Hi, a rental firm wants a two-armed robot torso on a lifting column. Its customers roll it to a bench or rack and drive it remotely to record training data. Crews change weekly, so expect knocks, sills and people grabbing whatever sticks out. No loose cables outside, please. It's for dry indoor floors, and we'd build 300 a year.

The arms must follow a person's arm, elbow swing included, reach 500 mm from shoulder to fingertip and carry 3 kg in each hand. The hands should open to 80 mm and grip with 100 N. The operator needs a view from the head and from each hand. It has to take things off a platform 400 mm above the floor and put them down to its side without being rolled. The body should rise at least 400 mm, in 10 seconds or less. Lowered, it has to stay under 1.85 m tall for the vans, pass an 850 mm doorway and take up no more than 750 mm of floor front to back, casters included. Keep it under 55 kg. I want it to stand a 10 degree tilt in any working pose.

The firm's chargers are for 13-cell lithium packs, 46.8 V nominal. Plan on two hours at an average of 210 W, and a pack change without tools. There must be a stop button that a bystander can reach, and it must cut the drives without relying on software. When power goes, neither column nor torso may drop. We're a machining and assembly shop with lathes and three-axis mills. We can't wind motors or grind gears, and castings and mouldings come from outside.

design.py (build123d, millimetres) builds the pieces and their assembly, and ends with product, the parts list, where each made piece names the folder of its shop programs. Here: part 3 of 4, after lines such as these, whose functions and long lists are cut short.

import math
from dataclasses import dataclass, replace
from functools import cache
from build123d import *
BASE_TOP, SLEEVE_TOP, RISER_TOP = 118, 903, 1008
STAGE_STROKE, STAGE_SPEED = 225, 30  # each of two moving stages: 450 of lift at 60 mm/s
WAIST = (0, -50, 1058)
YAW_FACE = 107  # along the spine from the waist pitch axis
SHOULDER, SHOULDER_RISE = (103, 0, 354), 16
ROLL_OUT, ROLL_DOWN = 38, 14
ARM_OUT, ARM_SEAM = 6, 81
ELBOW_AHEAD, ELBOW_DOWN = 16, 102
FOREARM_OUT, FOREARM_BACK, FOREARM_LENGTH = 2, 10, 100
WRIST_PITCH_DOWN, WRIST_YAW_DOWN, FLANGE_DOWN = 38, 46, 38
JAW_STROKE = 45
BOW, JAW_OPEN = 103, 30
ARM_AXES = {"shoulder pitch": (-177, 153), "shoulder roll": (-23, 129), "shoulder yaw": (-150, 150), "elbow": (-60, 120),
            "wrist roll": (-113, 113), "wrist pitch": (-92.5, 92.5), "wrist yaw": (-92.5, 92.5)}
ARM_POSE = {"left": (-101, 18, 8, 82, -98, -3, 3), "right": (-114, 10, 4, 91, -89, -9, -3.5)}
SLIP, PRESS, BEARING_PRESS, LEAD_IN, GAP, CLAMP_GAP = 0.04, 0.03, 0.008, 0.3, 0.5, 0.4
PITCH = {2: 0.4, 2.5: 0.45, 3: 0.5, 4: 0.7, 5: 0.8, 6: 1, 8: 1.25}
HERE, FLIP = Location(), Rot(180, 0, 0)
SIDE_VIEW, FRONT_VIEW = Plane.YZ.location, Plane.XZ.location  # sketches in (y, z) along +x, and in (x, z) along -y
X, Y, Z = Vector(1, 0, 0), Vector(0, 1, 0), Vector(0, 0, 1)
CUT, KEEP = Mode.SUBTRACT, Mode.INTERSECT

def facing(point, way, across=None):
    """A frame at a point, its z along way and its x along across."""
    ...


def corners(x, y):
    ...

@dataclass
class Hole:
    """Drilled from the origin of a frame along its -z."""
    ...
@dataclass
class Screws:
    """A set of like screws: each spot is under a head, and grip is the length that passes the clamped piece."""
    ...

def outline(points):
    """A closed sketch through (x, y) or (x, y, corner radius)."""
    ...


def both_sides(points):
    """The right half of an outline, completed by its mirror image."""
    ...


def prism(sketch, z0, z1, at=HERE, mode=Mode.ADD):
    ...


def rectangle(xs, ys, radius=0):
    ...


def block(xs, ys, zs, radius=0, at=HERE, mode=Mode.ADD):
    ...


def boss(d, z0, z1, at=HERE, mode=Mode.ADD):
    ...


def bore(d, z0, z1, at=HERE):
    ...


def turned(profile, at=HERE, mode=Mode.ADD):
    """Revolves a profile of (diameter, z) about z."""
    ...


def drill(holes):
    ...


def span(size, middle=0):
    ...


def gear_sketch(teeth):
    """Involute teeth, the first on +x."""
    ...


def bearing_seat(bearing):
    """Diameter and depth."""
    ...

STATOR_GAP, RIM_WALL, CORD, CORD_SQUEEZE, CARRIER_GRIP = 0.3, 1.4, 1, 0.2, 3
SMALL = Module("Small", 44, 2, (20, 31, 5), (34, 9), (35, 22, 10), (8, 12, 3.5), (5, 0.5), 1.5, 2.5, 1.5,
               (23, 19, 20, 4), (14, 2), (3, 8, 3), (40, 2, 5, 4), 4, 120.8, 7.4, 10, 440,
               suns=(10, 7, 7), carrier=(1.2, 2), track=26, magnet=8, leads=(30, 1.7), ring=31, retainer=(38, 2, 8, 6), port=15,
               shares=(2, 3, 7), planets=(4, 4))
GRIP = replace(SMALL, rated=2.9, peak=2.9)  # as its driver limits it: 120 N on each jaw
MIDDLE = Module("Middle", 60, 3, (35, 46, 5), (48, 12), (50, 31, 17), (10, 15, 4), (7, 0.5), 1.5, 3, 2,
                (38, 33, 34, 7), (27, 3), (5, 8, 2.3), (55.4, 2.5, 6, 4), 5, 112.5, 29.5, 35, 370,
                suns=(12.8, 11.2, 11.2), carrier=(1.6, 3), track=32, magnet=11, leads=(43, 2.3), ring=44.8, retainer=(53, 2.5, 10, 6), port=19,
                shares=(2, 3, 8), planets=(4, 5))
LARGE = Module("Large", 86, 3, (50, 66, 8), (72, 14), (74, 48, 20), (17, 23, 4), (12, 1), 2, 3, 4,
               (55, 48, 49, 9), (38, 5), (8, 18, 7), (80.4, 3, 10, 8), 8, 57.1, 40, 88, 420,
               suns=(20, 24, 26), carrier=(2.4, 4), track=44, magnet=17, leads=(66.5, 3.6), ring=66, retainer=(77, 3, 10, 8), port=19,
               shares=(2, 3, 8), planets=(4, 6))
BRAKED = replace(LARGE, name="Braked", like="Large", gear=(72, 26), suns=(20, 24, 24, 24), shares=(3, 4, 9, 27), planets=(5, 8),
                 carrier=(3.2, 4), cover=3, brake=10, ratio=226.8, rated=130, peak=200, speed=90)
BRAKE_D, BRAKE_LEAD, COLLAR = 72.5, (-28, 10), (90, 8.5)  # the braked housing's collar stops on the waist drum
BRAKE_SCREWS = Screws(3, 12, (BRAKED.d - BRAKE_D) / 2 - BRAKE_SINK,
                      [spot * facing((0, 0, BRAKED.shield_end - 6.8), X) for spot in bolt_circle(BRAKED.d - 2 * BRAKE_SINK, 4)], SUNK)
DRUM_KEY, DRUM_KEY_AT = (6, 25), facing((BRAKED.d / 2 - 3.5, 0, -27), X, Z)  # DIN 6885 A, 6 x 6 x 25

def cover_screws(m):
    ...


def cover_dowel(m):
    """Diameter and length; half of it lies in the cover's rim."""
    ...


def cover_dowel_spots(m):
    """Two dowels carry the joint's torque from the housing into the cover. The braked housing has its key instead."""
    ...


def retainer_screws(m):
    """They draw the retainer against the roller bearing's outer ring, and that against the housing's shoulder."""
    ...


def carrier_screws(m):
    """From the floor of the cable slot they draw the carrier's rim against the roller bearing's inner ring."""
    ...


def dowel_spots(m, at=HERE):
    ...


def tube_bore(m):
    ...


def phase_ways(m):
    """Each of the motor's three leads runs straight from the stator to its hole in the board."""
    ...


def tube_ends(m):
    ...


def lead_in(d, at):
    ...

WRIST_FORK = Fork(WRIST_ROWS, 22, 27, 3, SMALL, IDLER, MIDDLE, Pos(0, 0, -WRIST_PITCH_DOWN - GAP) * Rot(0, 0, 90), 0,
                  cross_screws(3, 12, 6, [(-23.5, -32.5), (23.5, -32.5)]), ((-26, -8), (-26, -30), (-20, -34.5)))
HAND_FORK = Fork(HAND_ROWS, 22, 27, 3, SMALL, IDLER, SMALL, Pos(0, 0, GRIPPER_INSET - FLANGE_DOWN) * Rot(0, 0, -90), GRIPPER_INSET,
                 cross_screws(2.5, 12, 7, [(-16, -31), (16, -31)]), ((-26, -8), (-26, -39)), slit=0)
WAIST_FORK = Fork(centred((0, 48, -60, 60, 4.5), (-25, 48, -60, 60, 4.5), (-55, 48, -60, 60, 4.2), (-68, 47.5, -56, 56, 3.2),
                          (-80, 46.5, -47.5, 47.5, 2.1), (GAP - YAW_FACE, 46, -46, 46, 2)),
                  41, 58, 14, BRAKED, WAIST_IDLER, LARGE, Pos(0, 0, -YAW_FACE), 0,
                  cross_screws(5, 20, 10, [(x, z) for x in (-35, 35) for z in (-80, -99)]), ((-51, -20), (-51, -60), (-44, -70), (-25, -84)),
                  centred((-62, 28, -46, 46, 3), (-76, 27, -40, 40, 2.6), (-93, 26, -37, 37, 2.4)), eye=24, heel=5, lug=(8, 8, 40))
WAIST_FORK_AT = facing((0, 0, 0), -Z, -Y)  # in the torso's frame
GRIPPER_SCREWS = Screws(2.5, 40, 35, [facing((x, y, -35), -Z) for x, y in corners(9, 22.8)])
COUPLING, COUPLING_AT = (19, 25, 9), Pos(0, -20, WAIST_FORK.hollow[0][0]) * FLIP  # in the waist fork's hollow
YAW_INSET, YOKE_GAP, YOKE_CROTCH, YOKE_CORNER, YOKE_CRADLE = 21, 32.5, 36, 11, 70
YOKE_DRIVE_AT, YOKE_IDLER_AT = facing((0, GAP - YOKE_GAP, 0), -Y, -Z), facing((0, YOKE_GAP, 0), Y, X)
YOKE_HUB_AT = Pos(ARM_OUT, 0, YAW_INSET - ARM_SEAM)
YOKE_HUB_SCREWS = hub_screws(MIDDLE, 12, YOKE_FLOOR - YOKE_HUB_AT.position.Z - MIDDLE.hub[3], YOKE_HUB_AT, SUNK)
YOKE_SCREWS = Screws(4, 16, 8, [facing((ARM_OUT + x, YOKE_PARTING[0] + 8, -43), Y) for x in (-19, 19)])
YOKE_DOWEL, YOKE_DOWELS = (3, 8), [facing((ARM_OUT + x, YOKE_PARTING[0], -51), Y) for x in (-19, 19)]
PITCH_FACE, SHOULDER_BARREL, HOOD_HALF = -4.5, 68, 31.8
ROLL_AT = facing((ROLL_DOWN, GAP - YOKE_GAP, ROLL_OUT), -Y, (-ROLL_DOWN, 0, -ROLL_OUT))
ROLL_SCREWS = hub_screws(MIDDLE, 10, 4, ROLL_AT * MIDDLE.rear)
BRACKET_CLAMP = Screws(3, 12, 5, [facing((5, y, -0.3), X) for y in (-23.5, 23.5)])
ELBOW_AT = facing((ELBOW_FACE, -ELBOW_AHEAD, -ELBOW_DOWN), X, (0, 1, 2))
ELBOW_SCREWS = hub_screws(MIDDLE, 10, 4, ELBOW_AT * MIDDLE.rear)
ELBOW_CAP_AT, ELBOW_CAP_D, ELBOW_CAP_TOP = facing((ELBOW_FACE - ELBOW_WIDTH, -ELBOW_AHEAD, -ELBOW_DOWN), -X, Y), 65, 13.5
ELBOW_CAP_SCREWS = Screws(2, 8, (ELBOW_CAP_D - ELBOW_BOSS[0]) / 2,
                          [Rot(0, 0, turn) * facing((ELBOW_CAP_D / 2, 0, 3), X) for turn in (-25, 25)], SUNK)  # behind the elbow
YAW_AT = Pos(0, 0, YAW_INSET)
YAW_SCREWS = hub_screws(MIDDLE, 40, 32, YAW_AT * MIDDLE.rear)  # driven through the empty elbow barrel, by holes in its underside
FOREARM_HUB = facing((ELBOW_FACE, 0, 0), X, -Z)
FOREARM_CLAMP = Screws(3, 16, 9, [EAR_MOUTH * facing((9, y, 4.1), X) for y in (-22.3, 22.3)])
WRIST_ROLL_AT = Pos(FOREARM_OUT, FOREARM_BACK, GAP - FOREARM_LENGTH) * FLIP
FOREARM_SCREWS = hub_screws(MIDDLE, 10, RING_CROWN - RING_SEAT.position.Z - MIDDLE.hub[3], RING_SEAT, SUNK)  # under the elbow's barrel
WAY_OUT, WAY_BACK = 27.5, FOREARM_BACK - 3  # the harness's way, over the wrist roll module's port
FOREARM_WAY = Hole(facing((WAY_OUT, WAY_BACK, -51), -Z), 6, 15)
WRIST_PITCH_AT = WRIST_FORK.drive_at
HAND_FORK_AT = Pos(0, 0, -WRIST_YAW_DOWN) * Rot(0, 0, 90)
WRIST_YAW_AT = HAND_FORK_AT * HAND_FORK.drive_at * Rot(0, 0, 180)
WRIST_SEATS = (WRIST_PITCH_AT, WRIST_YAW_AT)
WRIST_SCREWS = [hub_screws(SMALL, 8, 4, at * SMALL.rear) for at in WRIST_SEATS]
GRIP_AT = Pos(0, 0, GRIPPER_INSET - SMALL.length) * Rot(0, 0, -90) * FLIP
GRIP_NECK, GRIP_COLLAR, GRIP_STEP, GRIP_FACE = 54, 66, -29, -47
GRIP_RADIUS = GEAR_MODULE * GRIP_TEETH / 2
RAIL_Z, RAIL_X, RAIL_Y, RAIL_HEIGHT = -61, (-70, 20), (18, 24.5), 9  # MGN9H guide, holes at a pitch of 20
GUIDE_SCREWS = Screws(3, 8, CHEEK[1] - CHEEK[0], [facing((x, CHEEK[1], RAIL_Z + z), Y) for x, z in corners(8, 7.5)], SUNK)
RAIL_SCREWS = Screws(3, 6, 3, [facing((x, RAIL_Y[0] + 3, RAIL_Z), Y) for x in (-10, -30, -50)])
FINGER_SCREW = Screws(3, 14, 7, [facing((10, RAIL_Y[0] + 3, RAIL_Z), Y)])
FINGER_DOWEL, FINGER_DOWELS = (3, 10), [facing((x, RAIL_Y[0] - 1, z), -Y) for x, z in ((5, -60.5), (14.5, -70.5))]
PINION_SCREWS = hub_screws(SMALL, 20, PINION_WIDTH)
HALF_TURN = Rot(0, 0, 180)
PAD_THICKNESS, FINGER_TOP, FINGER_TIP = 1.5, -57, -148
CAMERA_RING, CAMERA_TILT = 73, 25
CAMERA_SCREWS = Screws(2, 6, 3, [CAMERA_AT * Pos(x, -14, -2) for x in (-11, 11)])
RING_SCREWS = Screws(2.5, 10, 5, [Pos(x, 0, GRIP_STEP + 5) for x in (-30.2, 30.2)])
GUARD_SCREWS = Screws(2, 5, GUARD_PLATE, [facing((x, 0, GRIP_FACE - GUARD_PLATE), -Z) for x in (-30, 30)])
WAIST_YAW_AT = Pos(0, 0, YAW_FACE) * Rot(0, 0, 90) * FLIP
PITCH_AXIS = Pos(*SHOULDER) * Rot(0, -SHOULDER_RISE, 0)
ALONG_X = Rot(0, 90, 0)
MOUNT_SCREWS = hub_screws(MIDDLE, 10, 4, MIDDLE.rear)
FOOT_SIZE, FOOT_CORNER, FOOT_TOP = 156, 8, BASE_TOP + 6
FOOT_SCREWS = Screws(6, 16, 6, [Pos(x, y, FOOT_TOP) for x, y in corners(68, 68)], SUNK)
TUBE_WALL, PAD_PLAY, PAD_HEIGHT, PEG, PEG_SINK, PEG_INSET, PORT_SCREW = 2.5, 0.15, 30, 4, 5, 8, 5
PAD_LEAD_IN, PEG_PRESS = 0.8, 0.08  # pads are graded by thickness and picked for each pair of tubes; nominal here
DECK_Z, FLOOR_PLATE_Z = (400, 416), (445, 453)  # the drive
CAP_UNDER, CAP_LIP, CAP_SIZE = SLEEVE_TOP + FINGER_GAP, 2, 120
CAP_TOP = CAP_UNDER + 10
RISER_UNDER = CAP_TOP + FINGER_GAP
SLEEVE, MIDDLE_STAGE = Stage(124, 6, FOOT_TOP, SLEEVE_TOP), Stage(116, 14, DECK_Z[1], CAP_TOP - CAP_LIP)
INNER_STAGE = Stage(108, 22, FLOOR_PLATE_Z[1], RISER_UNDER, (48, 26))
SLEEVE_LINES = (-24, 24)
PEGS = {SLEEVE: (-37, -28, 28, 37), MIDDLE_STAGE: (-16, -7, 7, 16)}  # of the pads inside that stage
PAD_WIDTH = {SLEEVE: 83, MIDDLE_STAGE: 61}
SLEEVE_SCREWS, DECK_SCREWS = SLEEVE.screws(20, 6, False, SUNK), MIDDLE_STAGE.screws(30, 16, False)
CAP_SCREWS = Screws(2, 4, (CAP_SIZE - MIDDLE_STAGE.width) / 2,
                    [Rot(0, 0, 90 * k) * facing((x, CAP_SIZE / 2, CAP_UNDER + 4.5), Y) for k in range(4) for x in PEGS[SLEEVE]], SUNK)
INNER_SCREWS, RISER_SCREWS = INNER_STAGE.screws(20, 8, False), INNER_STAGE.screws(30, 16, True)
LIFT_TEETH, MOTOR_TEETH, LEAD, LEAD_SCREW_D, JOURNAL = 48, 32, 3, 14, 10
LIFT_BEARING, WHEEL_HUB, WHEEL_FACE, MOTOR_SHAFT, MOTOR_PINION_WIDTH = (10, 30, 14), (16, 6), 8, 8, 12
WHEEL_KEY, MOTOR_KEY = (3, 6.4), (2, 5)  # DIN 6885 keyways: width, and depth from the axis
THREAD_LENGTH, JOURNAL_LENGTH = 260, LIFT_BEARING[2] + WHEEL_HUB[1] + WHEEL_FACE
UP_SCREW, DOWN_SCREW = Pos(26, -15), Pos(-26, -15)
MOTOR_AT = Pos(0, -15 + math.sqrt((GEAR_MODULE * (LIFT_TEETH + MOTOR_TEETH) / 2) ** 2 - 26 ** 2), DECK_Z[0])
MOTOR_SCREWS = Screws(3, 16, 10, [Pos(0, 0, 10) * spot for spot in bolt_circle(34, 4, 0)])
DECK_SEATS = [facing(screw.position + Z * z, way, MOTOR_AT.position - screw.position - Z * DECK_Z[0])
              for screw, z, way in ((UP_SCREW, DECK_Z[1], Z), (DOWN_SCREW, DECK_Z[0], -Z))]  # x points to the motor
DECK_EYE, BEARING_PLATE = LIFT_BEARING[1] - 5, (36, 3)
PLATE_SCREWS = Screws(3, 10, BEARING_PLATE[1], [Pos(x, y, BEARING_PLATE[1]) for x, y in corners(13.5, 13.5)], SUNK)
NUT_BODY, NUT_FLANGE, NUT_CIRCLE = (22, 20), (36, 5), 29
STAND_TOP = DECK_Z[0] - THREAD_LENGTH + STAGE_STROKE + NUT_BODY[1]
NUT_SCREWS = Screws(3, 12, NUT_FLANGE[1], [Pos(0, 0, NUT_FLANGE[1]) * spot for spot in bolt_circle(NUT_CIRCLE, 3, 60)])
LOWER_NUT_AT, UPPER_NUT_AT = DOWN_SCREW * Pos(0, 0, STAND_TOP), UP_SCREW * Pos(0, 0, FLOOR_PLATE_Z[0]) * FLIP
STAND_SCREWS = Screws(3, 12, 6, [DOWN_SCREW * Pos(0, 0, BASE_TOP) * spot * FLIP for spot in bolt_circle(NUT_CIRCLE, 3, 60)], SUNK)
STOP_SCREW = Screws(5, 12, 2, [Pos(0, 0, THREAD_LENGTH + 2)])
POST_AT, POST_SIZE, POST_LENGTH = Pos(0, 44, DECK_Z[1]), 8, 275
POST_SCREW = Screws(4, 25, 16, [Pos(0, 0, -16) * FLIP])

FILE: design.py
SWITCH_PLACES = [facing((POST_SIZE / 2, 0, sum(FLOOR_PLATE_Z) / 2 - DECK_Z[1] + rise), X, Y) for rise in (0, STAGE_STROKE)]
SWITCH_SCREW = Screws(3, 12, 6, [Pos(0, 5, 6)])
SWITCH_MAGNET, SWITCH_MAGNET_AT = (6, 8), Pos(19.5, 44, FLOOR_PLATE_Z[1])
LEAD_WAY = (-28, 24)

DRUM_D, DRUM_WIDTH, DRUM_CROWN, DRUM_SLIT, RISER_SIZE, RISER_BEVEL = 104, 64, 55, 0.8, 112, 22
DRUM_FOOT = RISER_TOP - WAIST[2]
DRUM_SCREWS = Screws(6, 20, 8, [Pos(x, y, RISER_TOP - 8) * FLIP for x in (-20, 20) for y in (-9, 9)])
PINCH_LEAN, PINCH_HEIGHT, PINCH_SLOT = 8, 49, (8, 34)  # the slit leans back from the crown; each screw lies in a slot so wide and long
PINCH_AT = Rot(-PINCH_LEAN, 0, 0)
PINCH_SCREWS = Screws(5, 16, 7, [PINCH_AT * facing((x, -7 + DRUM_SLIT / 2, PINCH_HEIGHT), -Y) for x in (-20, 20)])
WAIST_LEAD, DRUM_KEY_TURN, DRUM_KEYWAY = (-37.5, -14), 45, BRAKED.d / 2 + 2.8
BUTTON_AT, BUTTON_THREAD, BUTTON_PANEL = facing((0, RISER_SIZE / 2, 982), Y, X), (16, 1, 10), 3.5  # the stop button, behind the riser
BUTTON_HOLE = Hole(BUTTON_AT, BUTTON_THREAD[0] + 0.2, BUTTON_PANEL, flat=True, through=True)
FOOT_HOLES = FOOT_SCREWS.clear() + SLEEVE_SCREWS.clear() + STAND_SCREWS.clear()
STAND_HOLES = STAND_SCREWS.tapped() + NUT_SCREWS.moved(LOWER_NUT_AT).tapped()
DECK_HOLES = (DECK_SCREWS.clear() + MOTOR_SCREWS.moved(MOTOR_AT).clear(counterbore=6) + POST_SCREW.moved(POST_AT).clear()
              + [Hole(Pos(*LEAD_WAY, DECK_Z[1]), 10, 16, through=True)] + [hole for at in DECK_SEATS for hole in PLATE_SCREWS.moved(at).tapped()])
STAGE_FLOOR_HOLES = INNER_SCREWS.clear() + NUT_SCREWS.moved(UPPER_NUT_AT).tapped(through=8)
STAGE_FLOOR_HOLES.append(Hole(SWITCH_MAGNET_AT, SWITCH_MAGNET[0] + 0.1, SWITCH_MAGNET[1], through=True))
POST_HOLES = POST_SCREW.tapped() + [hole for at in SWITCH_PLACES for hole in SWITCH_SCREW.moved(at).tapped(POST_SIZE)]
RISER_HOLES = RISER_SCREWS.clear(counterbore=RISER_TOP - RISER_UNDER - RISER_SCREWS.grip) + DRUM_SCREWS.clear()
RISER_HOLES += [Hole(Pos(*WAIST_LEAD, RISER_TOP), 8, 8, through=True)]
RISER_HOLES += Screws(8, 0, 0, [Pos(x, 44, RISER_TOP) for x in (-32, 32)]).tapped(through=8)  # for eye bolts, to hoist the column
DRUM_HOLES = DRUM_SCREWS.moved(Pos(*WAIST).inverse()).tapped() + PINCH_SCREWS.clear(counterbore=28) + PINCH_SCREWS.tapped()


def octagon(width, corner, radius=1):
    a, b = width / 2, width / 2 - corner
    return outline(both_sides([(b, -a, radius), (a, -b, radius), (a, b, radius), (b, a, radius)]))


def pad_places(outer, inner, top):
    """Upper pads are pegged into the outer stage, lower ones into the inner. z runs along the pegs, y away from the tube's end."""
    at = (facing((0, outer.width / 2 - TUBE_WALL, outer.z1 - PEG_INSET), Y, X) if top else facing((0, inner.width / 2, inner.z0 + PEG_INSET), -Y, X))
    return [Rot(0, 0, 90 * k) * at for k in range(4)]


def stage_holes(stage):
    ends = {SLEEVE: [SLEEVE_SCREWS], MIDDLE_STAGE: [DECK_SCREWS], INNER_STAGE: [INNER_SCREWS, RISER_SCREWS]}[stage]
    holes = [hole for screws in ends for hole in screws.tapped()] + (CAP_SCREWS.tapped(TUBE_WALL) if stage is MIDDLE_STAGE else [])
    for outer, inner in ((SLEEVE, MIDDLE_STAGE), (MIDDLE_STAGE, INNER_STAGE)):
        if stage in (outer, inner):
            holes += [Hole(at * Pos(x, 0, TUBE_WALL), PEG, TUBE_WALL, sink=PEG_SINK * (stage is SLEEVE), through=True)
                      for at in pad_places(outer, inner, stage is outer) for x in PEGS[outer]]
    return holes


def stage_sketch(stage):
    with BuildSketch() as sketch:
        add(octagon(stage.width, stage.corner))
        with BuildSketch(mode=CUT):
            add(octagon(stage.width - 2 * TUBE_WALL, stage.corner - 1.4, 0))
            x, y = stage.ports[0]
            with Locations(corners(x + 5, y)) if stage.side_port else PolarLocations(math.hypot(x, y) + 5, 4, 45):
                RectangleRounded(19.6, 14 if stage is SLEEVE else 9.6, 3, mode=CUT)
        with Locations(stage.ports):
            Circle(1.75, mode=CUT)
        if stage is SLEEVE:
            with Locations([Rot(0, 0, 90 * k) * Pos(x, stage.width / 2) for k in range(4) for x in SLEEVE_LINES]):
                Circle(0.5, mode=CUT)
    return sketch.face()


def make_stage(stage):
    with BuildPart() as part:
        prism(stage_sketch(stage), stage.z0, stage.z1)
        drill(stage_holes(stage))
    return part.part


def make_guide_pad(outer):
    thickness = (SLEEVE.width - MIDDLE_STAGE.width) / 2 - TUBE_WALL - PAD_PLAY
    with BuildPart() as part:
        block(span(PAD_WIDTH[outer]), (1 - PEG_INSET, 1 - PEG_INSET + PAD_HEIGHT), (-thickness, 0), 2)
        for y, s in ((1 - PEG_INSET, 1), (1 - PEG_INSET + PAD_HEIGHT, -1)):
            prism(outline([(y, -thickness), (y + s * PAD_LEAD_IN, -thickness), (y, PAD_LEAD_IN - thickness)]), -50, 50, SIDE_VIEW, CUT)
        for x in PEGS[outer]:
            boss(PEG + PEG_PRESS, 0, 2, Pos(x, 0))
    return part.part


def make_foot_plate():
    with BuildPart() as part:
        block(span(FOOT_SIZE), span(FOOT_SIZE), (BASE_TOP, FOOT_TOP), FOOT_CORNER)
        drill(FOOT_HOLES)
    return part.part


def make_stand_tube():
    with BuildPart() as part:
        boss(NUT_FLANGE[0], FOOT_TOP, STAND_TOP, DOWN_SCREW)
        bore(NUT_BODY[0], FOOT_TOP, STAND_TOP, DOWN_SCREW)
        drill(STAND_HOLES)
    return part.part


MOTOR_PILOT = 22


def make_drive_deck(stock=0):
    seat, depth = bearing_seat(LIFT_BEARING)
    with BuildPart() as part:
        prism(octagon(MIDDLE_STAGE.width, MIDDLE_STAGE.corner), *DECK_Z)
        for at in DECK_SEATS:
            bore(seat - 2 * stock, -depth, 0, at)
            bore(DECK_EYE, -20, 0, at)
            lead_in(seat, at)
        bore(MOTOR_PILOT, 0, 20, MOTOR_AT)
        drill(DECK_HOLES)
    return part.part


def bearing_plate_sketch():
    with BuildSketch() as sketch:
        RectangleRounded(BEARING_PLATE[0], BEARING_PLATE[0], 4)
        Circle(DECK_EYE / 2, mode=CUT)
    return sketch.face()


def make_bearing_plate():
    """It shuts a lead screw's bearing into the deck, and bears the drive's pull and the hoisted base."""
    with BuildPart() as part:
        prism(bearing_plate_sketch(), 0, BEARING_PLATE[1])
        drill(PLATE_SCREWS.clear())
    return part.part


def make_stage_floor():
    with BuildPart() as part:
        prism(octagon(INNER_STAGE.width, INNER_STAGE.corner), *FLOOR_PLATE_Z)
        bore(NUT_BODY[0], *FLOOR_PLATE_Z, UP_SCREW)
        bore(24, *FLOOR_PLATE_Z, Pos(*LEAD_WAY))
        block((-7, 15), (36, 70), FLOOR_PLATE_Z, 5.5, mode=CUT)  # passes the end switches
        drill(STAGE_FLOOR_HOLES)
    return part.part


def make_stage_cap(drilled=True):
    """A collar over the end of the middle tube. It stops short of the sleeve, and the riser short of it, by a finger's width."""
    with BuildPart() as part:
        prism(octagon(CAP_SIZE, 7), CAP_UNDER, CAP_TOP)
        prism(octagon(MIDDLE_STAGE.width + 0.1, MIDDLE_STAGE.corner - 2, 5.5), CAP_UNDER, MIDDLE_STAGE.z1, mode=CUT)
        prism(octagon(INNER_STAGE.width + 1, INNER_STAGE.corner + 0.3, 5.5), CAP_UNDER, CAP_TOP, mode=CUT)
        drill(CAP_SCREWS.clear() if drilled else [])
    return part.part


def make_riser(bevelled=True):
    """Its front is flat, and bevelled at both sides for the waist fork's ears."""
    front = -RISER_SIZE / 2
    bevel = outline([(front, RISER_TOP - RISER_BEVEL), (front + RISER_BEVEL, RISER_TOP), (front, RISER_TOP)])
    with BuildPart() as part:
        prism(octagon(RISER_SIZE, 8), RISER_UNDER, RISER_TOP)
        for s in (-1, 1) * bevelled:
            prism(bevel, s * DRUM_WIDTH / 2, s * RISER_SIZE, SIDE_VIEW, CUT)
        block(span(84), (-28, -front - BUTTON_PANEL), (RISER_UNDER, RISER_TOP - 8), 9, mode=CUT)
        drill(RISER_HOLES + [BUTTON_HOLE] * bevelled)
    return part.part


def make_stop_button():
    """A mushroom head on a threaded barrel, for a 16 mm panel hole."""
    d, _, length = BUTTON_THREAD
    with BuildPart() as part:
        turned([(0, -28), (d - 1.5, -28), (d - 1.5, -length), (d, -length), (d, 0), (21, 0), (21, 3), (15, 3), (15, 11), (29, 11), (29, 20, 5), (0, 20)])
    return part.part


def button_thread(male):
    d, pitch, length = BUTTON_THREAD
    return [{"male": male, "d": d, "pitch": pitch, "from": (0, 0, 0 if male else -BUTTON_PANEL), "to": (0, 0, -length if male else -BUTTON_PANEL - 4)}]


def pinch_slots():
    (width, length), seat = PINCH_SLOT, DRUM_SLIT / 2 - PINCH_SCREWS.grip - GAP
    return [rectangle(span(width, spot.position.X), (seat - length, seat), 3.1) for spot in PINCH_SCREWS.spots]


def make_waist_drum(stock=0):
    """A slit and keyed collar round the pitch module, on a foot; x is the waist pitch axis."""
    with BuildPart() as part:
        with BuildSketch(Plane.YZ):
            with Locations((0, DRUM_CROWN - DRUM_D / 2)):
                Circle(DRUM_D / 2)
            add(outline([(0, DRUM_CROWN - DRUM_D), (18, DRUM_FOOT), (66, DRUM_FOOT), (66, -30, 6), (48.4, 21.5), (0, 0)]))
            Circle(BRAKED.d / 2 - stock, mode=CUT)
        extrude(amount=DRUM_WIDTH / 2, both=True)
        if not stock:
            block(span(DRUM_WIDTH), span(DRUM_SLIT), (0, 60), at=PINCH_AT, mode=CUT)
            for slot in pinch_slots():
                prism(slot, PINCH_HEIGHT, DRUM_CROWN, PINCH_AT, CUT)
            block(span(DRUM_WIDTH), (0, DRUM_KEYWAY), span(DRUM_KEY[0]), at=Rot(-DRUM_KEY_TURN, 0, 0), mode=CUT)
            lead_in(BRAKED.d, facing((DRUM_WIDTH / 2, 0, 0), X))
            drill(DRUM_HOLES)
    return part.part


def make_switch_post():
    with BuildPart() as part:
        block(span(POST_SIZE), span(POST_SIZE), (0, POST_LENGTH))
        drill(POST_HOLES)
    return part.part


def make_end_switch():
    with BuildPart() as part:
        block(span(8), span(20), (0, 6), 1)
        drill(SWITCH_SCREW.clear())
    return part.part


def make_lift_wheel():
    with BuildPart() as part:
        boss(WHEEL_HUB[0], 0, WHEEL_HUB[1])
        prism(gear_sketch(LIFT_TEETH), WHEEL_HUB[1], WHEEL_HUB[1] + WHEEL_FACE)
        bore(JOURNAL, 0, 20)
        block((0, WHEEL_KEY[1]), span(WHEEL_KEY[0]), (0, 20), mode=CUT)
    return part.part


def make_lift_pinion():
    with BuildPart() as part:
        prism(gear_sketch(MOTOR_TEETH), 0, MOTOR_PINION_WIDTH)
        bore(MOTOR_SHAFT, 0, 20)
        block((0, MOTOR_KEY[1]), span(MOTOR_KEY[0]), (0, 20), mode=CUT)
    return part.part


KEY_LENGTH, KEY_SEATS = 10, {"Upper": -7, "Lower": -21}
LEAD_SCREW_THREADS = [*STOP_SCREW.threads(),
                      {"male": True, "d": 8, "pitch": PITCH[8], "from": (0, 0, 0.5 - JOURNAL_LENGTH), "to": (0, 0, -JOURNAL_LENGTH - 7)}]


def make_lead_screw(which):
    """Tr14x3 above its shoulder; below it a journal with a key seat and an M8 end."""
    journal = JOURNAL + BEARING_PRESS
    with BuildPart() as part:
        turned([(0, THREAD_LENGTH), (LEAD_SCREW_D, THREAD_LENGTH), (LEAD_SCREW_D, 0), (journal, 0), (journal, 0.5 - JOURNAL_LENGTH),
                (8, 0.5 - JOURNAL_LENGTH), (8, -JOURNAL_LENGTH - 7), (0, -JOURNAL_LENGTH - 7)])
        block((WHEEL_KEY[1] - 3.2, 10), span(WHEEL_KEY[0]), span(KEY_LENGTH, KEY_SEATS[which]), mode=CUT)
        drill(STOP_SCREW.tapped())
    return part.part


def make_key():
    with BuildPart() as part:
        block((WHEEL_KEY[1] - 3.2, WHEEL_KEY[1] - 0.2), span(WHEEL_KEY[0]), span(KEY_LENGTH))
    return part.part


def make_lock_nut():
    with BuildPart() as part:
        with BuildSketch():
            RegularPolygon(6.5, 6, major_radius=False)
            Circle(4, mode=CUT)
        extrude(amount=4)
    return part.part


def make_lead_nut():
    with BuildPart() as part:
        boss(NUT_FLANGE[0], 0, NUT_FLANGE[1])
        boss(NUT_BODY[0] - 0.3, -NUT_BODY[1], 0)
        bore(LEAD_SCREW_D + 0.1, -30, 30)
        drill(NUT_SCREWS.clear())
    return part.part


def make_lift_motor():
    with BuildPart() as part:
        turned([(0, -10), (MOTOR_SHAFT + 0.1, -10), (MOTOR_SHAFT + 0.1, 2), (MOTOR_PILOT - SLIP, 2), (MOTOR_PILOT - SLIP, 0), (42, 0), (42, -36),
                (40, -37), (42, -38), (42, -130, 2), (0, -130)])
        drill(MOTOR_SCREWS.tapped())
    return part.part


MOTOR_PINION_Z = 19


def make_lift_motor_shaft():
    with BuildPart() as part:
        boss(MOTOR_SHAFT - SLIP, -9.9, MOTOR_PINION_Z + MOTOR_PINION_WIDTH)
        block((0, MOTOR_KEY[1] - 0.2), span(MOTOR_KEY[0]), span(KEY_LENGTH, MOTOR_PINION_Z + MOTOR_PINION_WIDTH / 2))
    return part.part


# ---------------------------------------------------------------- the load
CARTON_DEPTH, CARTON_Z, CARTON_TURN = 180, (380, 555), 8


def make_carton(width):
    depth, height = CARTON_DEPTH, CARTON_Z[1] - CARTON_Z[0]
    with BuildPart() as part:
        block(span(width), span(depth), (0, height))
        fillet(part.edges(), 2)
        block(span(width - 6), span(depth - 6), (3, height - 3), mode=CUT)
        block((width / 2 - 4, width), span(depth - 8), (height - 4.5, height - 3), mode=CUT)  # under the lid's edge
    return part.part


# ---------------------------------------------------------------- putting it together
ARM_HARNESS, WRIST_HARNESS, WAIST_HARNESS, CAMERA_LEAD, STOP_LEAD = 3.2, 2.4, 4, 1.2, 0.9  # diameters; the stop leads are flat
BEND = 3  # least radius of a harness, in diameters
PLACES, BODIES, FASTENERS = {}, {"base": []}, {}
JOINTS, JOINS, COUPLES, DRIVES, STOPS, CABLES, TOOLS, ORDER = [], [], [], [], [], [], [], []


def toward(frame, way):
    return (frame * Pos(way)).position - frame.position


def reflected(frame):
    """The same frame on the robot's other side."""
    plane = Plane(frame)
    (px, py, pz), (zx, zy, zz), (xx, xy, xz) = plane.origin, plane.z_dir, plane.x_dir
    return facing((-px, py, pz), (-zx, zy, zz), (xx, -xy, -xz))


def place(piece, body, at):
    PLACES.setdefault(piece, []).append(at)
    name = f"{piece}-{len(PLACES[piece])}"
    BODIES.setdefault(body, []).append(name)
    return name


def join(kind, first, *others):
    JOINS.extend([first, other, kind] for other in others)


def joint(name, on, moves, frame, axis, limits=None, kind="hinge"):
    JOINTS.append({"name": name, "type": kind, "on": on, "moves": moves, "at": frame.position, "axis": toward(frame, axis),
                   **({"range": list(limits)} if limits else {})})


def cable(d, *legs):
    """Each leg is a body, a frame on it, and points in that frame, each with the way that the cable runs there."""
    points = [[body, (frame * Pos(point)).position, toward(frame, Vector(way).normalized())] for body, frame, *marks in legs for point, way in marks]
    CABLES.append({"d": d, "finish": "black rubber",
                   "through": [points[0], *(new for old, new in zip(points, points[1:]) if (new[1] - old[1]).length > 0.01)]})


def harness(d, *legs):
    """A cable from corner to corner, each rounded to the least radius. Each leg is a body, a frame on it, and corners in that frame."""
    points = [(body, (frame * Pos(point)).position) for body, frame, *spots in legs for point in spots]
    ways = [(b - a).normalized() for (_, a), (_, b) in zip(points, points[1:])]
    marks = [(points[0][0], HERE, (points[0][1], ways[0]))]
    for (body, corner), before, after in zip(points[1:], ways, ways[1:]):
        reach = max(BEND * d * math.tan(math.radians(before.get_angle(after)) / 2), d / 2)
        marks.append((body, HERE, (corner - before * reach, before), (corner + after * reach, after)))
    cable(d, *marks, (points[-1][0], HERE, (points[-1][1], ways[-1])))


class Bench:
    """Steps of assembly. Each piece comes from a way that is given in its own frame."""

    def __init__(self, name):
        self.name, self.steps = name, []

    def step(self, names, frame, way, travel):
        self.steps.append({"put": list(names), "from": toward(frame, way), "travel": travel})
        return names

    def fit(self, piece, body, at, way=Z, travel=100):
        return self.step([place(piece, body, at)], at, way, travel)[0]

    def unit(self, parts, at, way=Z, travel=100):
        return self.step([place(piece, body, at) for piece, body in parts], at, way, travel)

    def bearing(self, name, inner, outer, at, way=Z):
        return self.unit([(f"{name} inner ring", inner), (f"{name} outer ring", outer)], at, way)

    def screw(self, screws, body, at=HERE):
        FASTENERS[screws.name] = (screws.kind, screws.size, screws.length)
        sets = {}
        for spot in screws.spots:
            sets.setdefault(tuple(round(v, 3) for v in toward(spot, Z)), []).append(at * spot)
        for spots in sets.values():
            self.step([place(screws.name, body, spot) for spot in spots], spots[0], Z, screws.length + 35)

    def bring(self, group, frame, way, travel=100):
        ORDER.append({"group": group.name, "steps": group.steps})
        self.step([f"@{group.name}"], frame, way, travel)


def build_module(m, name, fixed, moving, at, output):
    """The module of a joint that is listed already: its housing stands at one frame, its flange at the other."""
    own, size, rotor = m.name, m.like or m.name, f"{name} rotor"
    sense = round(toward(at, Z).dot(next(j["axis"] for j in JOINTS if j["name"] == name)))
    hub = Bench(f"{name} hub")
    flange = hub.fit(f"{size} output flange", moving, output)
    inner, outer = hub.bearing(f"{size} roller bearing", moving, fixed, at * Pos(0, 0, m.gear_top), -Z)
    bush = hub.fit(f"{size} hub bush", moving, output)
    tube = hub.fit(f"{own} cable tube", moving, output, -Z)
    gland = Bench(f"{name} gland")
    join("press", gland.fit(f"{size} retainer", fixed, at), gland.fit(f"{size} lip seal", fixed, at, -Z))
    spindle = Bench(f"{name} spindle")
    shaft = spindle.fit(f"{own} rotor shaft", rotor, output)
    magnets = spindle.fit(f"{size} rotor", rotor, output * Pos(0, 0, m.stator_end), -Z)
    front = spindle.bearing(f"{size} rotor bearing", rotor, fixed, at * Pos(0, 0, m.gear_end - 1 - m.ball[2]))
    back = spindle.bearing(f"{size} rotor bearing", rotor, fixed, at * Pos(0, 0, m.shield_end + 1), -Z)
    module = Bench(f"{name} module")
    housing = module.fit(f"{own} housing", fixed, at)
    ring, carrier, sun = module.unit([(f"{own} ring gear", fixed), (f"{own} planet carrier", moving), (f"{own} sun gear", rotor)], output, -Z)
    module.bring(hub, at, Z)
    module.screw(carrier_screws(m), moving, output)
    module.bring(gland, at, Z)
    module.screw(retainer_screws(m), fixed, at)
    front_shield = module.fit(f"{size} end shield", fixed, at * Pos(0, 0, m.gear_end) * FLIP)
    stator = module.fit(f"{size} stator", fixed, at * Pos(0, 0, m.stator_end), -Z)
    module.bring(spindle, at, -Z)
    back_shield = module.fit(f"{own} rear shield", fixed, at * Pos(0, 0, m.shield_end), -Z)
    if m.brake:
        _, disc = module.step([place("Waist brake", fixed, at), place("Waist brake disc", rotor, output)], at, -Z, 100)
        module.screw(BRAKE_SCREWS, fixed, at)
        join("press", housing, module.fit("Drum key", fixed, at * DRUM_KEY_AT, Z, 20))
        join("glue", shaft, disc)
        cable(2, (fixed, at * Pos(*BRAKE_LEAD), ((0, 0, m.shield_end - m.brake), -Z), ((0, 0, m.board_top), -Z)))
    join("glue", shaft, sun, magnets, module.fit(f"{size} rotor encoder ring", rotor, output * Pos(0, 0, m.magnet_top), -Z))
    join("glue", tube, flange, module.fit(f"{size} output encoder ring", moving, output * Pos(0, 0, tube_ends(m)[0]), -Z))
    module.fit(f"{size} board ring", fixed, at * Pos(0, 0, m.board_top + (CORD - CORD_SQUEEZE) / 2), -Z)
    board_at = at * Pos(0, 0, m.board_top) * FLIP
    board = module.fit(f"{'Wrist roll' if name.endswith('wrist roll') else size} driver board", fixed, board_at)
    if size != SMALL.name:
        join("glue", board, module.fit(f"{size} heat pad", fixed, board_at))
    join("press", housing, *(module.fit(f"{size} cover dowel", fixed, at * spot * Pos(0, 0, -cover_dowel(m)[1] / 2), Z, 30)
                             for spot in cover_dowel_spots(m)))
    cover = module.fit(f"{own} rear cover", fixed, at * m.rear)
    module.screw(cover_screws(m), fixed, at)
    join("press", flange, inner, carrier, bush)
    join("press", housing, outer)
    join("press", shaft, front[0], back[0])
    join("glue", front_shield, front[1])
    join("glue", housing, ring, stator, front_shield)
    joint(rotor, fixed, rotor, at, Z * sense)
    COUPLES.append({"follows": rotor, "drive": name, "ratio": m.ratio, "between": [sun, carrier], "unit": True})
    DRIVES.append({"joint": name, "by": [stator, magnets], "rated": m.rated, "peak": m.peak, "speed": m.speed, "brake": bool(m.brake)})
    for way in phase_ways(m):
        cable(m.leads[1], (fixed, at * way, ((0, 0, m.stator_end), -Z), ((0, 0, m.board_top), -Z)))
    module.flange, module.housing, module.cover, module.moving, module.output = flange, housing, cover, moving, output
    return module


def fit_dowels(m, module):
    """They carry the torque from a module's output hub."""
    _, length, proud = m.dowel
    join("press", module.flange, *(module.fit(f"{m.like or m.name} dowel", module.moving, spot * Pos(0, 0, proud - length), Z, 30)
                                   for spot in dowel_spots(m, module.output)))


def close_fork(bench, name, fork, body, at, inside, driven, idler):
    """Lays the next group, if any, into the drive half. The idler half shuts that group's hub into the keyed groove."""
    drive_half = bench.fit(f"{name} drive half", body, at, -Y)
    if fork is WAIST_FORK:
        join("glue", drive_half, bench.fit("Waist coupling", body, at * COUPLING_AT, -Y))
    if inside:
        bench.bring(inside, at, Y, 140)
    idler_half = bench.fit(f"{name} idler half", body, at, Y)
    bench.screw(fork.screws, body, at)
    join("press", drive_half, driven)
    join("glue", idler_half, idler)
    return drive_half, idler_half


def fit_idler(bench, gap, barrel, fixed, moving, at):
    inner, outer = bench.bearing("Idler bearing", fixed, moving, at * Pos(0, 0, GAP - 2 * gap) * FLIP)
    join("press", barrel, inner)
    return outer


SLOT_LEVEL = {SMALL: 2.7, MIDDLE: 3.7, BRAKED: 5}  # of a harness in the output hub's slot


def tube_foot(m, fixed, moving, at, output):
    return fixed, at, (0, 0, m.board_top - 1)


def through_bore(m, fixed, moving, at, output, side=1, level=0):
    """From a module's board through its tube, to where it turns over the bush into the hub's slot."""
    return [tube_foot(m, fixed, moving, at, output), (moving, output, (-0.22 * tube_bore(m) * side, 0, level or SLOT_LEVEL[m]))]


def at_port(m, body, at, rise, aside=0):
    """Before the socket in the cover's port, so far above the housing's end."""
    return body, at, (m.hub[0] / 2 + 3, aside, m.housing_end - rise)


def into_rear(m, body, at):
    return body, at, ((0, 0, -m.length - m.hub[3] - 4), Z), ((0, 0, m.board_top - 1), Z)


def backward(legs):
    return [(body, frame, *reversed(spots)) for body, frame, *spots in reversed(legs)]


def build_gripper(arm, side, hand, at):
    name, opened = f"{side} gripper", math.degrees(JAW_OPEN / GRIP_RADIUS)
    bench = Bench(f"{name} body")
    bench.fit("Gripper body", hand, at)
    mount = Bench(f"{side} camera mount")
    mount.fit("Camera bracket", hand, at)
    mount.fit("Wrist camera", hand, at, -Z)
    mount.screw(CAMERA_SCREWS, hand, at)
    bench.bring(mount, at, Z)
    bench.screw(RING_SCREWS, hand, at)
    arm.bring(bench, at, -Z)
    arm.screw(GRIPPER_SCREWS, hand, at)
    arm.fit("Pinion guard", hand, at, -Z)
    arm.screw(GUARD_SCREWS, hand, at)
    racks, pads = [], []
    for k, turn in enumerate((HERE, HALF_TURN), 1):
        body, slid = f"{side} jaw {k}", at * turn * Pos(JAW_OPEN, 0, 0)
        jaw = Bench(body)
        racks.append(jaw.fit("Rack", body, slid))
        join("press", racks[-1], *(jaw.fit("Finger dowel", body, slid * spot, Z, 20) for spot in FINGER_DOWELS))
        finger = jaw.fit("Finger", body, slid, -Y)
        pads.append(jaw.fit("Finger pad", body, slid * SIDE_VIEW, -Z))
        join("glue", finger, pads[-1])
        guide = jaw.step([place("Guide rail", body, slid), place("Guide block", hand, at * turn)], slid, Y, 40)
        for spots, opening in ((RAIL_SCREWS.spots[1:], 0), (RAIL_SCREWS.spots[:1], JAW_STROKE)):  # the block is slid off each screw
            jaw.screw(replace(RAIL_SCREWS, spots=spots), body, slid)
            jaw.steps[-1]["aside"] = {guide[1]: toward(slid, X * (JAW_OPEN - opening))}
        jaw.screw(FINGER_SCREW, body, slid)
        arm.bring(jaw, slid, X)
        arm.screw(GUIDE_SCREWS, hand, at * turn)
        joint(body, hand, body, at * turn * Pos(0, RAIL_Y[1], RAIL_Z), X, (-JAW_OPEN, JAW_STROKE - JAW_OPEN), "slide")
        STOPS.append({"joint": body, "at": JAW_STROKE - JAW_OPEN, "between": guide})
    output = at * GRIP_AT * Rot(0, 0, opened)
    pinion = arm.fit("Gripper pinion", f"{side} pinion", output)
    arm.screw(PINION_SCREWS, f"{side} pinion", output)
    for k, rack in enumerate(racks, 1):
        COUPLES.append({"follows": f"{side} jaw {k}", "drive": name, "ratio": math.radians(GRIP_RADIUS), "between": [rack, pinion]})


TORSO_AT = Pos(*WAIST) * Rot(BOW, 0, 0)


def arm_frames(side, pose):
    """The frames of the shoulder bracket, yoke, upper arm, forearm, wrist fork, wrist body and hand fork."""
    pitch, roll, yaw, elbow, twist, nod, wave = pose
    raised = PITCH_AXIS * Rot(pitch, 0, 0)
    yoke = raised * Pos(ROLL_OUT, 0, -ROLL_DOWN) * Rot(0, SHOULDER_RISE - roll, 0)
    upper = yoke * Pos(ARM_OUT, 0, -ARM_SEAM) * Rot(0, 0, yaw)
    forearm = upper * Pos(0, -ELBOW_AHEAD, -ELBOW_DOWN) * Rot(elbow - 90, 0, 0)
    wrist = forearm * Pos(FOREARM_OUT, FOREARM_BACK, -FOREARM_LENGTH - WRIST_PITCH_DOWN) * Rot(0, 0, -twist - 90)
    frames = [TORSO_AT * (frame if side == "left" else reflected(frame))
              for frame in (raised * ALONG_X, yoke, upper, forearm, wrist * Rot(0, 180, 0), wrist * Rot(0, nod, 0))]
    if side == "right":  # the same wrist and hand, turned about
        frames[-2:], wave = [frame * HALF_TURN for frame in frames[-2:]], -wave
    return [*frames, frames[-1] * HAND_FORK_AT * Rot(0, wave, 0)]


def carton_between_hands():
    """The place and width at which the carton lies against the collars of both grippers."""
    across, faces = toward(Rot(0, 0, CARTON_TURN), X), []
    for side, s in (("left", 1), ("right", -1)):
        collar = arm_frames(side, ARM_POSE[side])[-1] * Pos(0, 0, GRIP_STEP + 4 - FLANGE_DOWN)
        lean = abs(toward(collar, Z).dot(across))
        faces.append(collar.position - across * s * (CAMERA_RING / 2 * math.sqrt(1 - lean ** 2) + 4 * lean))
    middle = (faces[0] + faces[1]) / 2
    return Pos(middle.X, middle.Y, CARTON_Z[0]) * Rot(0, 0, CARTON_TURN), (faces[0] - faces[1]).dot(across)

def build_arm(side, mount_at):
    s, handed, about = (1, lambda frame: frame, HERE) if side == "left" else (-1, reflected, HALF_TURN)
    own, axes = side.capitalize(), [f"{side} {axis}" for axis in ARM_AXES]
    links = [f"{side} {link}" for link in ("shoulder", "yoke", "upper arm", "forearm", "wrist fork", "wrist", "hand")]
    shoulder, yoke, upper, forearm, fork, wrist, hand = links
    frames = arm_frames(side, ARM_POSE[side])
    shoulder_at, yoke_at, upper_at, forearm_at, fork_at, wrist_at, hand_at = frames
    ways = (Z * s, Y * -s, Z * s, X, Z * s, Y, Y * s)
    for name, on, moves, frame, way, (low, high), angle in zip(axes, ["torso", *links], links, frames, ways, ARM_AXES.values(), ARM_POSE[side]):
        joint(name, on, moves, frame, way, (low - angle, high - angle))
    gripper_at, pinion, opened = hand_at * Pos(0, 0, -FLANGE_DOWN), f"{side} pinion", math.degrees(JAW_OPEN / GRIP_RADIUS)
    joint(f"{side} gripper", hand, pinion, gripper_at, -Z, (-opened, math.degrees(JAW_STROKE / GRIP_RADIUS) - opened))
    seats = [(MIDDLE, "torso", shoulder, mount_at, shoulder_at * Pos(0, 0, PITCH_FACE)),
             (MIDDLE, shoulder, yoke, shoulder_at * handed(ROLL_AT) * about, yoke_at * YOKE_DRIVE_AT),
             (MIDDLE, upper, yoke, upper_at * YAW_AT, yoke_at * handed(YOKE_HUB_AT)),
             (MIDDLE, upper, forearm, upper_at * handed(ELBOW_AT) * about, forearm_at * handed(FOREARM_HUB) * about),
             (MIDDLE, forearm, fork, forearm_at * handed(WRIST_ROLL_AT) * about, fork_at * WRIST_FORK.held_at),
             (SMALL, wrist, fork, wrist_at * WRIST_PITCH_AT, fork_at * WRIST_FORK.drive_at),
             (SMALL, wrist, hand, wrist_at * WRIST_YAW_AT, hand_at * HAND_FORK.drive_at),
             (GRIP, hand, pinion, gripper_at * GRIP_AT, gripper_at * GRIP_AT * Rot(0, 0, opened))]
    pitch, roll, yaw, elbow, twist, nod, wave, grip = (build_module(seat[0], name, *seat[1:])
                                                       for name, seat in zip([*axes, f"{side} gripper"], seats))

    for m, module in ((MIDDLE, roll), (SMALL, nod), (SMALL, wave), (SMALL, grip)):
        fit_dowels(m, module)
    for module, (_, body, _, at, _) in ((pitch, seats[0]), (yaw, seats[2])):
        join("press", module.cover, module.fit("Cable bush", body, at * MIDDLE.rear * Pos(0, 0, MIDDLE.hub[3]), Z, 20))

    def screws(pattern):
        return replace(pattern, spots=[handed(spot) for spot in pattern.spots])

    arm = Bench(f"{side} arm")
    bracket = arm.fit(f"{own} shoulder bracket", shoulder, shoulder_at)
    arm.bring(roll, seats[1][3], Z)
    arm.screw(screws(ROLL_SCREWS), shoulder, shoulder_at)
    roll_idler = fit_idler(arm, YOKE_GAP, bracket, shoulder, yoke, seats[1][3])
    arm.bring(pitch, shoulder_at, X * s)
    join("clamp", pitch.flange, bracket, arm.fit("Shoulder clamp", shoulder, shoulder_at * about, X))
    arm.screw(screws(BRACKET_CLAMP), shoulder, shoulder_at)
    arm.fit("Shoulder mount", "torso", mount_at, -Z)
    arm.screw(MOUNT_SCREWS, "torso", mount_at)

    link = Bench(upper)
    link.fit(f"{own} upper arm", upper, upper_at)
    link.bring(yaw, upper_at, Z)
    link.screw(YAW_SCREWS, upper, upper_at)
    link.bring(elbow, seats[3][3], Z)
    link.screw(screws(ELBOW_SCREWS), upper, upper_at)
    link.fit("Elbow cap", upper, upper_at * handed(ELBOW_CAP_AT) * about)
    link.screw(screws(ELBOW_CAP_SCREWS.moved(ELBOW_CAP_AT)), upper, upper_at)
    stem = Bench(yoke)
    drive_half = stem.fit(f"{own} yoke drive half", yoke, yoke_at)
    join("press", drive_half, roll.flange, yaw.flange,
         *(stem.fit("Yoke dowel", yoke, yoke_at * handed(spot) * Pos(0, 0, -YOKE_DOWEL[1] / 2), Z, 30) for spot in YOKE_DOWELS))
    link.bring(stem, yoke_at, Z)
    link.screw(screws(YOKE_HUB_SCREWS), yoke, yoke_at)
    arm.bring(link, yoke_at, -Y, 140)
    join("glue", arm.fit(f"{own} yoke idler half", yoke, yoke_at, Y), roll_idler)
    arm.screw(screws(YOKE_SCREWS), yoke, yoke_at)

    link, mouth = Bench(forearm), forearm_at * handed(FOREARM_CLAMP.spots[0])
    casting = link.fit(f"{own} forearm", forearm, forearm_at)
    join("glue", casting, link.fit("Cable liner", forearm, forearm_at * handed(FOREARM_WAY.at), Z, 40))
    link.bring(twist, forearm_at, -Z)
    link.screw(screws(FOREARM_SCREWS), forearm, forearm_at)
    arm.bring(link, mouth, -Z)
    clamp, = arm.step([place(f"{own} forearm clamp", forearm, forearm_at)], mouth, Z, 60)
    join("clamp", elbow.flange, casting, clamp)
    arm.screw(screws(FOREARM_CLAMP), forearm, forearm_at)

    link = Bench(wrist)
    barrels, idlers = link.fit("Wrist body", wrist, wrist_at), []
    for module, at, pattern in zip((nod, wave), WRIST_SEATS, WRIST_SCREWS):
        link.bring(module, wrist_at * at, Z)
        link.screw(pattern, wrist, wrist_at)
        idlers.append(fit_idler(link, WRIST_FORK.gap, barrels, wrist, fork if module is nod else hand, wrist_at * at))
    close_fork(arm, "Wrist fork", WRIST_FORK, fork, fork_at, link, nod.flange, idlers[0])
    close_fork(arm, "Hand fork", HAND_FORK, hand, hand_at, None, wave.flange, idlers[1])
    arm.bring(grip, gripper_at, -Z)
    build_gripper(arm, side, hand, gripper_at)
    TOOLS.append({"on": f"Gripper body-{len(PLACES['Gripper body'])}", "at": (gripper_at * Pos(0, 0, FINGER_TIP + 30)).position, "payload_kg": 3})

    # One lead runs from each board to the next.
    for legs in (
            [tube_foot(*seats[0]), (shoulder, shoulder_at, (0.6 * s, -1.3, 2), (3.2 * s, 16.5, 9)), at_port(MIDDLE, shoulder, seats[1][3], 4.6)],
            [*through_bore(*seats[1]), (yoke, yoke_at, (0, -35.7, -42), (ARM_OUT * s, 0, -42)), tube_foot(*seats[2])],
            [tube_foot(*seats[2]), (upper, upper_at, (0, 0, -70), (-22.7 * s, -1.2, -72.3)), at_port(MIDDLE, upper, seats[3][3], 4)],
            [*through_bore(*seats[3]), (forearm, forearm_at, (28.7 * s, 0, -17), *((WAY_OUT * s, WAY_BACK, z) for z in (-37, -53.5)))]):
        harness(ARM_HARNESS, *legs)
    for legs in (
            [*through_bore(*seats[4], -1, 5.5), (fork, fork_at, (0, -24.2, -33)), *backward(through_bore(*seats[5]))],
            [at_port(SMALL, wrist, seats[5][3], 1.8), (wrist, wrist_at, (-6, 14.3, -22.7), (-14.3, 6, -23.3)), at_port(SMALL, wrist, seats[6][3], 1.8)],
            [*through_bore(*seats[6]), (hand, hand_at, (0, -24.2, -35)), at_port(GRIP, hand, seats[7][3], 1.4)]):
        harness(WRIST_HARNESS, *legs)
    harness(CAMERA_LEAD, at_port(GRIP, hand, seats[7][3], 1.6, 4),
            (hand, gripper_at, (0, -24.7, 1.4), (0, -24.7, -12), (0, -28.7, -18), (0, -28.7, -26.5), (0, -47, -26.5), (0, -57, -30.5)))
    cable(CAMERA_LEAD, ("torso", TORSO_AT, ((37 * s, -57, 289), Z), ((32 * s, -57, 316), (-s, 0, 0.6)), ((22 * s, -44, 322), Y), ((18 * s, -12, 330), Y)),
          into_rear(MIDDLE, "torso", mount_at))
    return arm


def meshed(screw):
    """The turn that sets a lift wheel's teeth into the motor pinion's."""
    way = screw.position - MOTOR_AT.position
    bearing = math.degrees(math.atan2(way.Y, way.X))
    return Rot(0, 0, bearing + 180 + 180 / LIFT_TEETH + bearing * MOTOR_TEETH / LIFT_TEETH)


def padded_tube(name, body, stage, around=None, within=None):
    bench = Bench(name.lower())
    made = bench.fit(name, body, HERE)
    for outer, nested, top in ((stage, around, True), (within, stage, False)):
        if outer and nested:
            for at in pad_places(outer, nested, top):
                join("press", made, bench.fit("Wide guide pad" if outer is SLEEVE else "Narrow guide pad", body, at, -Z, 10))
    return bench, made


def build_column():
    middle, inner = "middle stage", "inner stage"
    joint("lift", "base", middle, Pos(0, 0, SLEEVE_TOP), Z, (0, STAGE_STROKE), "slide")
    joint("upper lift", middle, inner, Pos(0, 0, SLEEVE_TOP), Z, (0, STAGE_STROKE), "slide")
    joint("lift motor", middle, "lift motor", MOTOR_AT, Z)
    drive = Bench("lift drive")
    deck = drive.fit("Drive deck", middle, HERE)
    motor, shaft = drive.unit([("Lift motor", middle), ("Lift motor shaft", "lift motor")], MOTOR_AT, -Z)
    drive.screw(MOTOR_SCREWS, middle, MOTOR_AT)
    pinion = drive.fit("Lift pinion", "lift motor", MOTOR_AT * Pos(0, 0, MOTOR_PINION_Z))
    join("glue", shaft, pinion)
    post = Bench("end switches")
    post.fit("Switch post", middle, POST_AT)
    for at in SWITCH_PLACES:
        post.fit("End switch", middle, POST_AT * at)
        post.screw(SWITCH_SCREW, middle, POST_AT * at)
    drive.bring(post, HERE, Z)
    drive.screw(POST_SCREW, middle, POST_AT)
    parts = {}
    for which, axis, seat, nut_body, nut_at in (("Lower", DOWN_SCREW, DECK_SEATS[1], "base", LOWER_NUT_AT),
                                                ("Upper", UP_SCREW, DECK_SEATS[0], inner, UPPER_NUT_AT)):
        body, up = f"{which.lower()} lead screw", which == "Upper"
        joint(body, middle, body, seat, Z if up else -Z)
        rings = drive.bearing("Lift bearing", body, middle, seat * Pos(0, 0, -LIFT_BEARING[2]))
        drive.fit("Bearing plate", middle, seat)
        drive.screw(PLATE_SCREWS, middle, seat)
        wheel_z = DECK_Z[1] if up else DECK_Z[0] + LIFT_BEARING[2]
        wheel_at = axis * meshed(axis) * Pos(0, 0, wheel_z)
        at = axis * meshed(axis) * (Pos(0, 0, wheel_z + WHEEL_HUB[1] + WHEEL_FACE) if up else Pos(0, 0, DECK_Z[0]) * FLIP)
        bench = Bench(body)
        screw, nut = bench.step([place(f"{which} lead screw", body, at), place(f"{which} lead nut", nut_body, nut_at)], at, Z, 100)
        washer = bench.fit("Stop washer", body, at * Pos(0, 0, THREAD_LENGTH))
        bench.screw(STOP_SCREW, body, at)
        holder = bench.fit("Stage floor" if up else "Stand tube", nut_body, HERE, Z if up else -Z, 280)
        bench.screw(NUT_SCREWS, nut_body, nut_at)
        ring = bench.fit("Stop ring", body, at, -Z)
        join("glue", screw, ring)
        if up:
            join("glue", holder, bench.fit("Switch magnet", inner, SWITCH_MAGNET_AT * FLIP, -Z, 20))
            bench.bring(padded_tube("Inner tube", inner, INNER_STAGE, within=MIDDLE_STAGE)[0], HERE, Z, 300)
            bench.screw(INNER_SCREWS, inner)
        else:
            drive.bring(bench, at, Z)
        host = bench if up else drive
        host.fit("Parallel key", body, at * Pos(0, 0, KEY_SEATS[which]), X, 6)
        wheel = host.fit("Lift wheel", body, wheel_at, -Z if up else Z)
        if up:
            drive.bring(bench, at, Z, 320)
        drive.fit("Lock nut", body, at * Pos(0, 0, -JOURNAL_LENGTH) * FLIP, Z, 20)
        join("press", screw, rings[0])
        join("press", deck, rings[1])
        for end, stop in ((0, ring), (STAGE_STROKE, washer)):
            STOPS.append({"joint": "upper lift" if up else "lift", "at": end, "between": [stop, nut]})
        parts[which] = screw, nut, wheel
    COUPLES.extend([
        {"follows": "lower lead screw", "drive": "lift", "ratio": 360 / LEAD, "between": parts["Lower"][:2], "unit": True},
        {"follows": "lift motor", "drive": "lower lead screw", "ratio": -LIFT_TEETH / MOTOR_TEETH, "between": [pinion, parts["Lower"][2]]},
        {"follows": "upper lead screw", "drive": "lift motor", "ratio": -MOTOR_TEETH / LIFT_TEETH, "between": [parts["Upper"][2], pinion]},
        {"follows": "upper lift", "drive": "upper lead screw", "ratio": LEAD / 360, "between": parts["Upper"][1::-1], "unit": True, "left": True}])
    DRIVES.append({"joint": "lift", "by": [motor, shaft], "rated": 1400, "peak": 2800,
                   "speed": STAGE_SPEED})  # on the middle stage; half on the top one
    upper_switch = [((8, 44, 664), (0, -1, -1)), ((3, 39.2, 648), -Z), ((3, 39.2, 441), -Z)]  # taped to the post
    for start, (x, y) in ((upper_switch, (-27, 27.2)), ([((7, 41, 439), (0, -1, -1))], (-25, 22.5))):
        cable(1.5, (middle, HERE, *start, ((-4, 36, 433), -X), ((x, y, 420), -Z), ((x, y, 330), -Z), ((-19, 23, 305), (1, -0.3, -0.6))))
    drive.bring(padded_tube("Middle tube", middle, MIDDLE_STAGE, INNER_STAGE, SLEEVE)[0], HERE, Z, 600)
    drive.screw(DECK_SCREWS, middle)
    drive.bring(padded_tube("Column sleeve", "base", SLEEVE, MIDDLE_STAGE)[0], HERE, Z, 900)
    drive.fit("Foot plate", "base", HERE, -Z)
    drive.screw(SLEEVE_SCREWS, "base")
    drive.screw(STAND_SCREWS, "base")
    drive.fit("Stage cap", middle, HERE)
    drive.screw(CAP_SCREWS, middle)
    return drive


def build_waist(robot):
    inner, axis, fork_at = "inner stage", Pos(*WAIST), TORSO_AT * WAIST_FORK_AT
    joint("waist pitch", inner, "waist", axis, X, (-2.5 - BOW, 135 - BOW))
    joint("waist yaw", "waist", "torso", TORSO_AT * Pos(0, 0, YAW_FACE), Z, (-155, 155))
    pitch_seat = (BRAKED, inner, "waist", axis * facing((WAIST_FORK.gap - GAP, 0, 0), X, toward(Rot(-DRUM_KEY_TURN, 0, 0), Y)),
                  fork_at * WAIST_FORK.drive_at)
    yaw_seat = (LARGE, "torso", "waist", TORSO_AT * WAIST_YAW_AT, fork_at * WAIST_FORK.held_at)
    pitch, yaw = build_module(BRAKED, "waist pitch", *pitch_seat[1:]), build_module(LARGE, "waist yaw", *yaw_seat[1:])
    fit_dowels(BRAKED, pitch)
    head = Bench("column head")
    head.fit("Riser", inner, HERE)
    drum = head.fit("Waist drum", inner, axis)
    head.screw(DRUM_SCREWS, inner)
    head.fit("Stop button", inner, BUTTON_AT)
    head.steps.append({"put": [place("Stop button nut", inner, BUTTON_AT)], "path": [(0, -27, 0), (0, 0, -60)]})
    robot.bring(head, HERE, Z)
    robot.screw(RISER_SCREWS, inner)
    robot.bring(pitch, axis, X, 120)
    robot.screw(PINCH_SCREWS, inner, axis)
    join("clamp", drum, pitch.housing)
    rings = robot.bearing("Waist idler bearing", inner, "waist", fork_at * WAIST_FORK.idler_at)
    join("press", pitch.cover, rings[0])
    halves = close_fork(robot, "Waist fork", WAIST_FORK, "waist", fork_at, build_upper_body(yaw), pitch.flange, rings[1])
    for half, s in zip(halves, (-1, 1)):
        join("glue", half, robot.fit("Eye plug", "waist", fork_at * facing((0, 52 * s, 0), Y * s)))
    coupling_at, half = fork_at * COUPLING_AT * Pos(0, 0, COUPLING[2] / 2), COUPLING[1] / 2

    def above(pole):
        return tube_foot(*yaw_seat), ("waist", fork_at, (0, 0, -99)), ("waist", coupling_at, (pole, -half - 16.5, 0), (pole, -half, 0))

    def below(pole):
        return ("waist", coupling_at, (pole, half, 0), (pole, half + 3, 0), (0, half + 12.5, 0)), *backward(through_bore(*pitch_seat))

    down_spine = ((0, 45, 183), -Y), ((0, 12, 183), -Y), ((0, 0, 171), -Z), ((0, 0, YAW_FACE - LARGE.board_top + 1), -Z)
    cable(WAIST_HARNESS, ("torso", TORSO_AT, ((0, 58, 196), -Z), *down_spine))
    harness(WAIST_HARNESS, *above(0))
    harness(WAIST_HARNESS, ("waist", coupling_at, (0, half, 0), (0, half + 12.5, 0)), *below(0)[1:])
    level, outlet = BRAKED.cover - BRAKED.length + 0.5, (*WAIST_LEAD, WAIST[2] + WAIST[1] - WAIST_LEAD[1])
    for pair in (-2, 2):  # a twin lead for each contact, on the coupling's outer poles
        harness(STOP_LEAD, ("torso", TORSO_AT, (18 + pair, 56, 195), (18 + pair, 56, 183), (0, 56, 183), (0, 0, 183)), *above(3.75 * pair))
        harness(STOP_LEAD, *below(3.75 * pair)[:-1], (inner, pitch_seat[3], (0, pair, level), (BRAKED.d / 2 - 3, pair, level)),
                (inner, HERE, outlet, (*WAIST_LEAD, BUTTON_AT.position.Z)), (inner, BUTTON_AT, (2 * pair, 0, -38), (2 * pair, 0, -28)))
    coil = [((-18 + 14 * math.cos(k * math.pi / 2), 18 + 14 * math.sin(k * math.pi / 2), 930 - 6 * k),
             (-math.sin(k * math.pi / 2), math.cos(k * math.pi / 2), -0.27))
            for k in range(3, 35)]
    *port, (x, _, z) = at_port(BRAKED, inner, pitch_seat[3], 2.5)
    cable(WAIST_HARNESS, (*port, ((x, 0, z), X), ((BRAKED.d / 2 - 3, 0, z), X)),
          (inner, HERE, (Vector(outlet) - Z * 8, -Z), ((*WAIST_LEAD, RISER_UNDER), -Z), *coil),
          ("middle stage", HERE, ((*LEAD_WAY, 560), -Z), ((*LEAD_WAY, 300), -Z), ((-19, 21, 285), (1, -0.3, -0.3))))
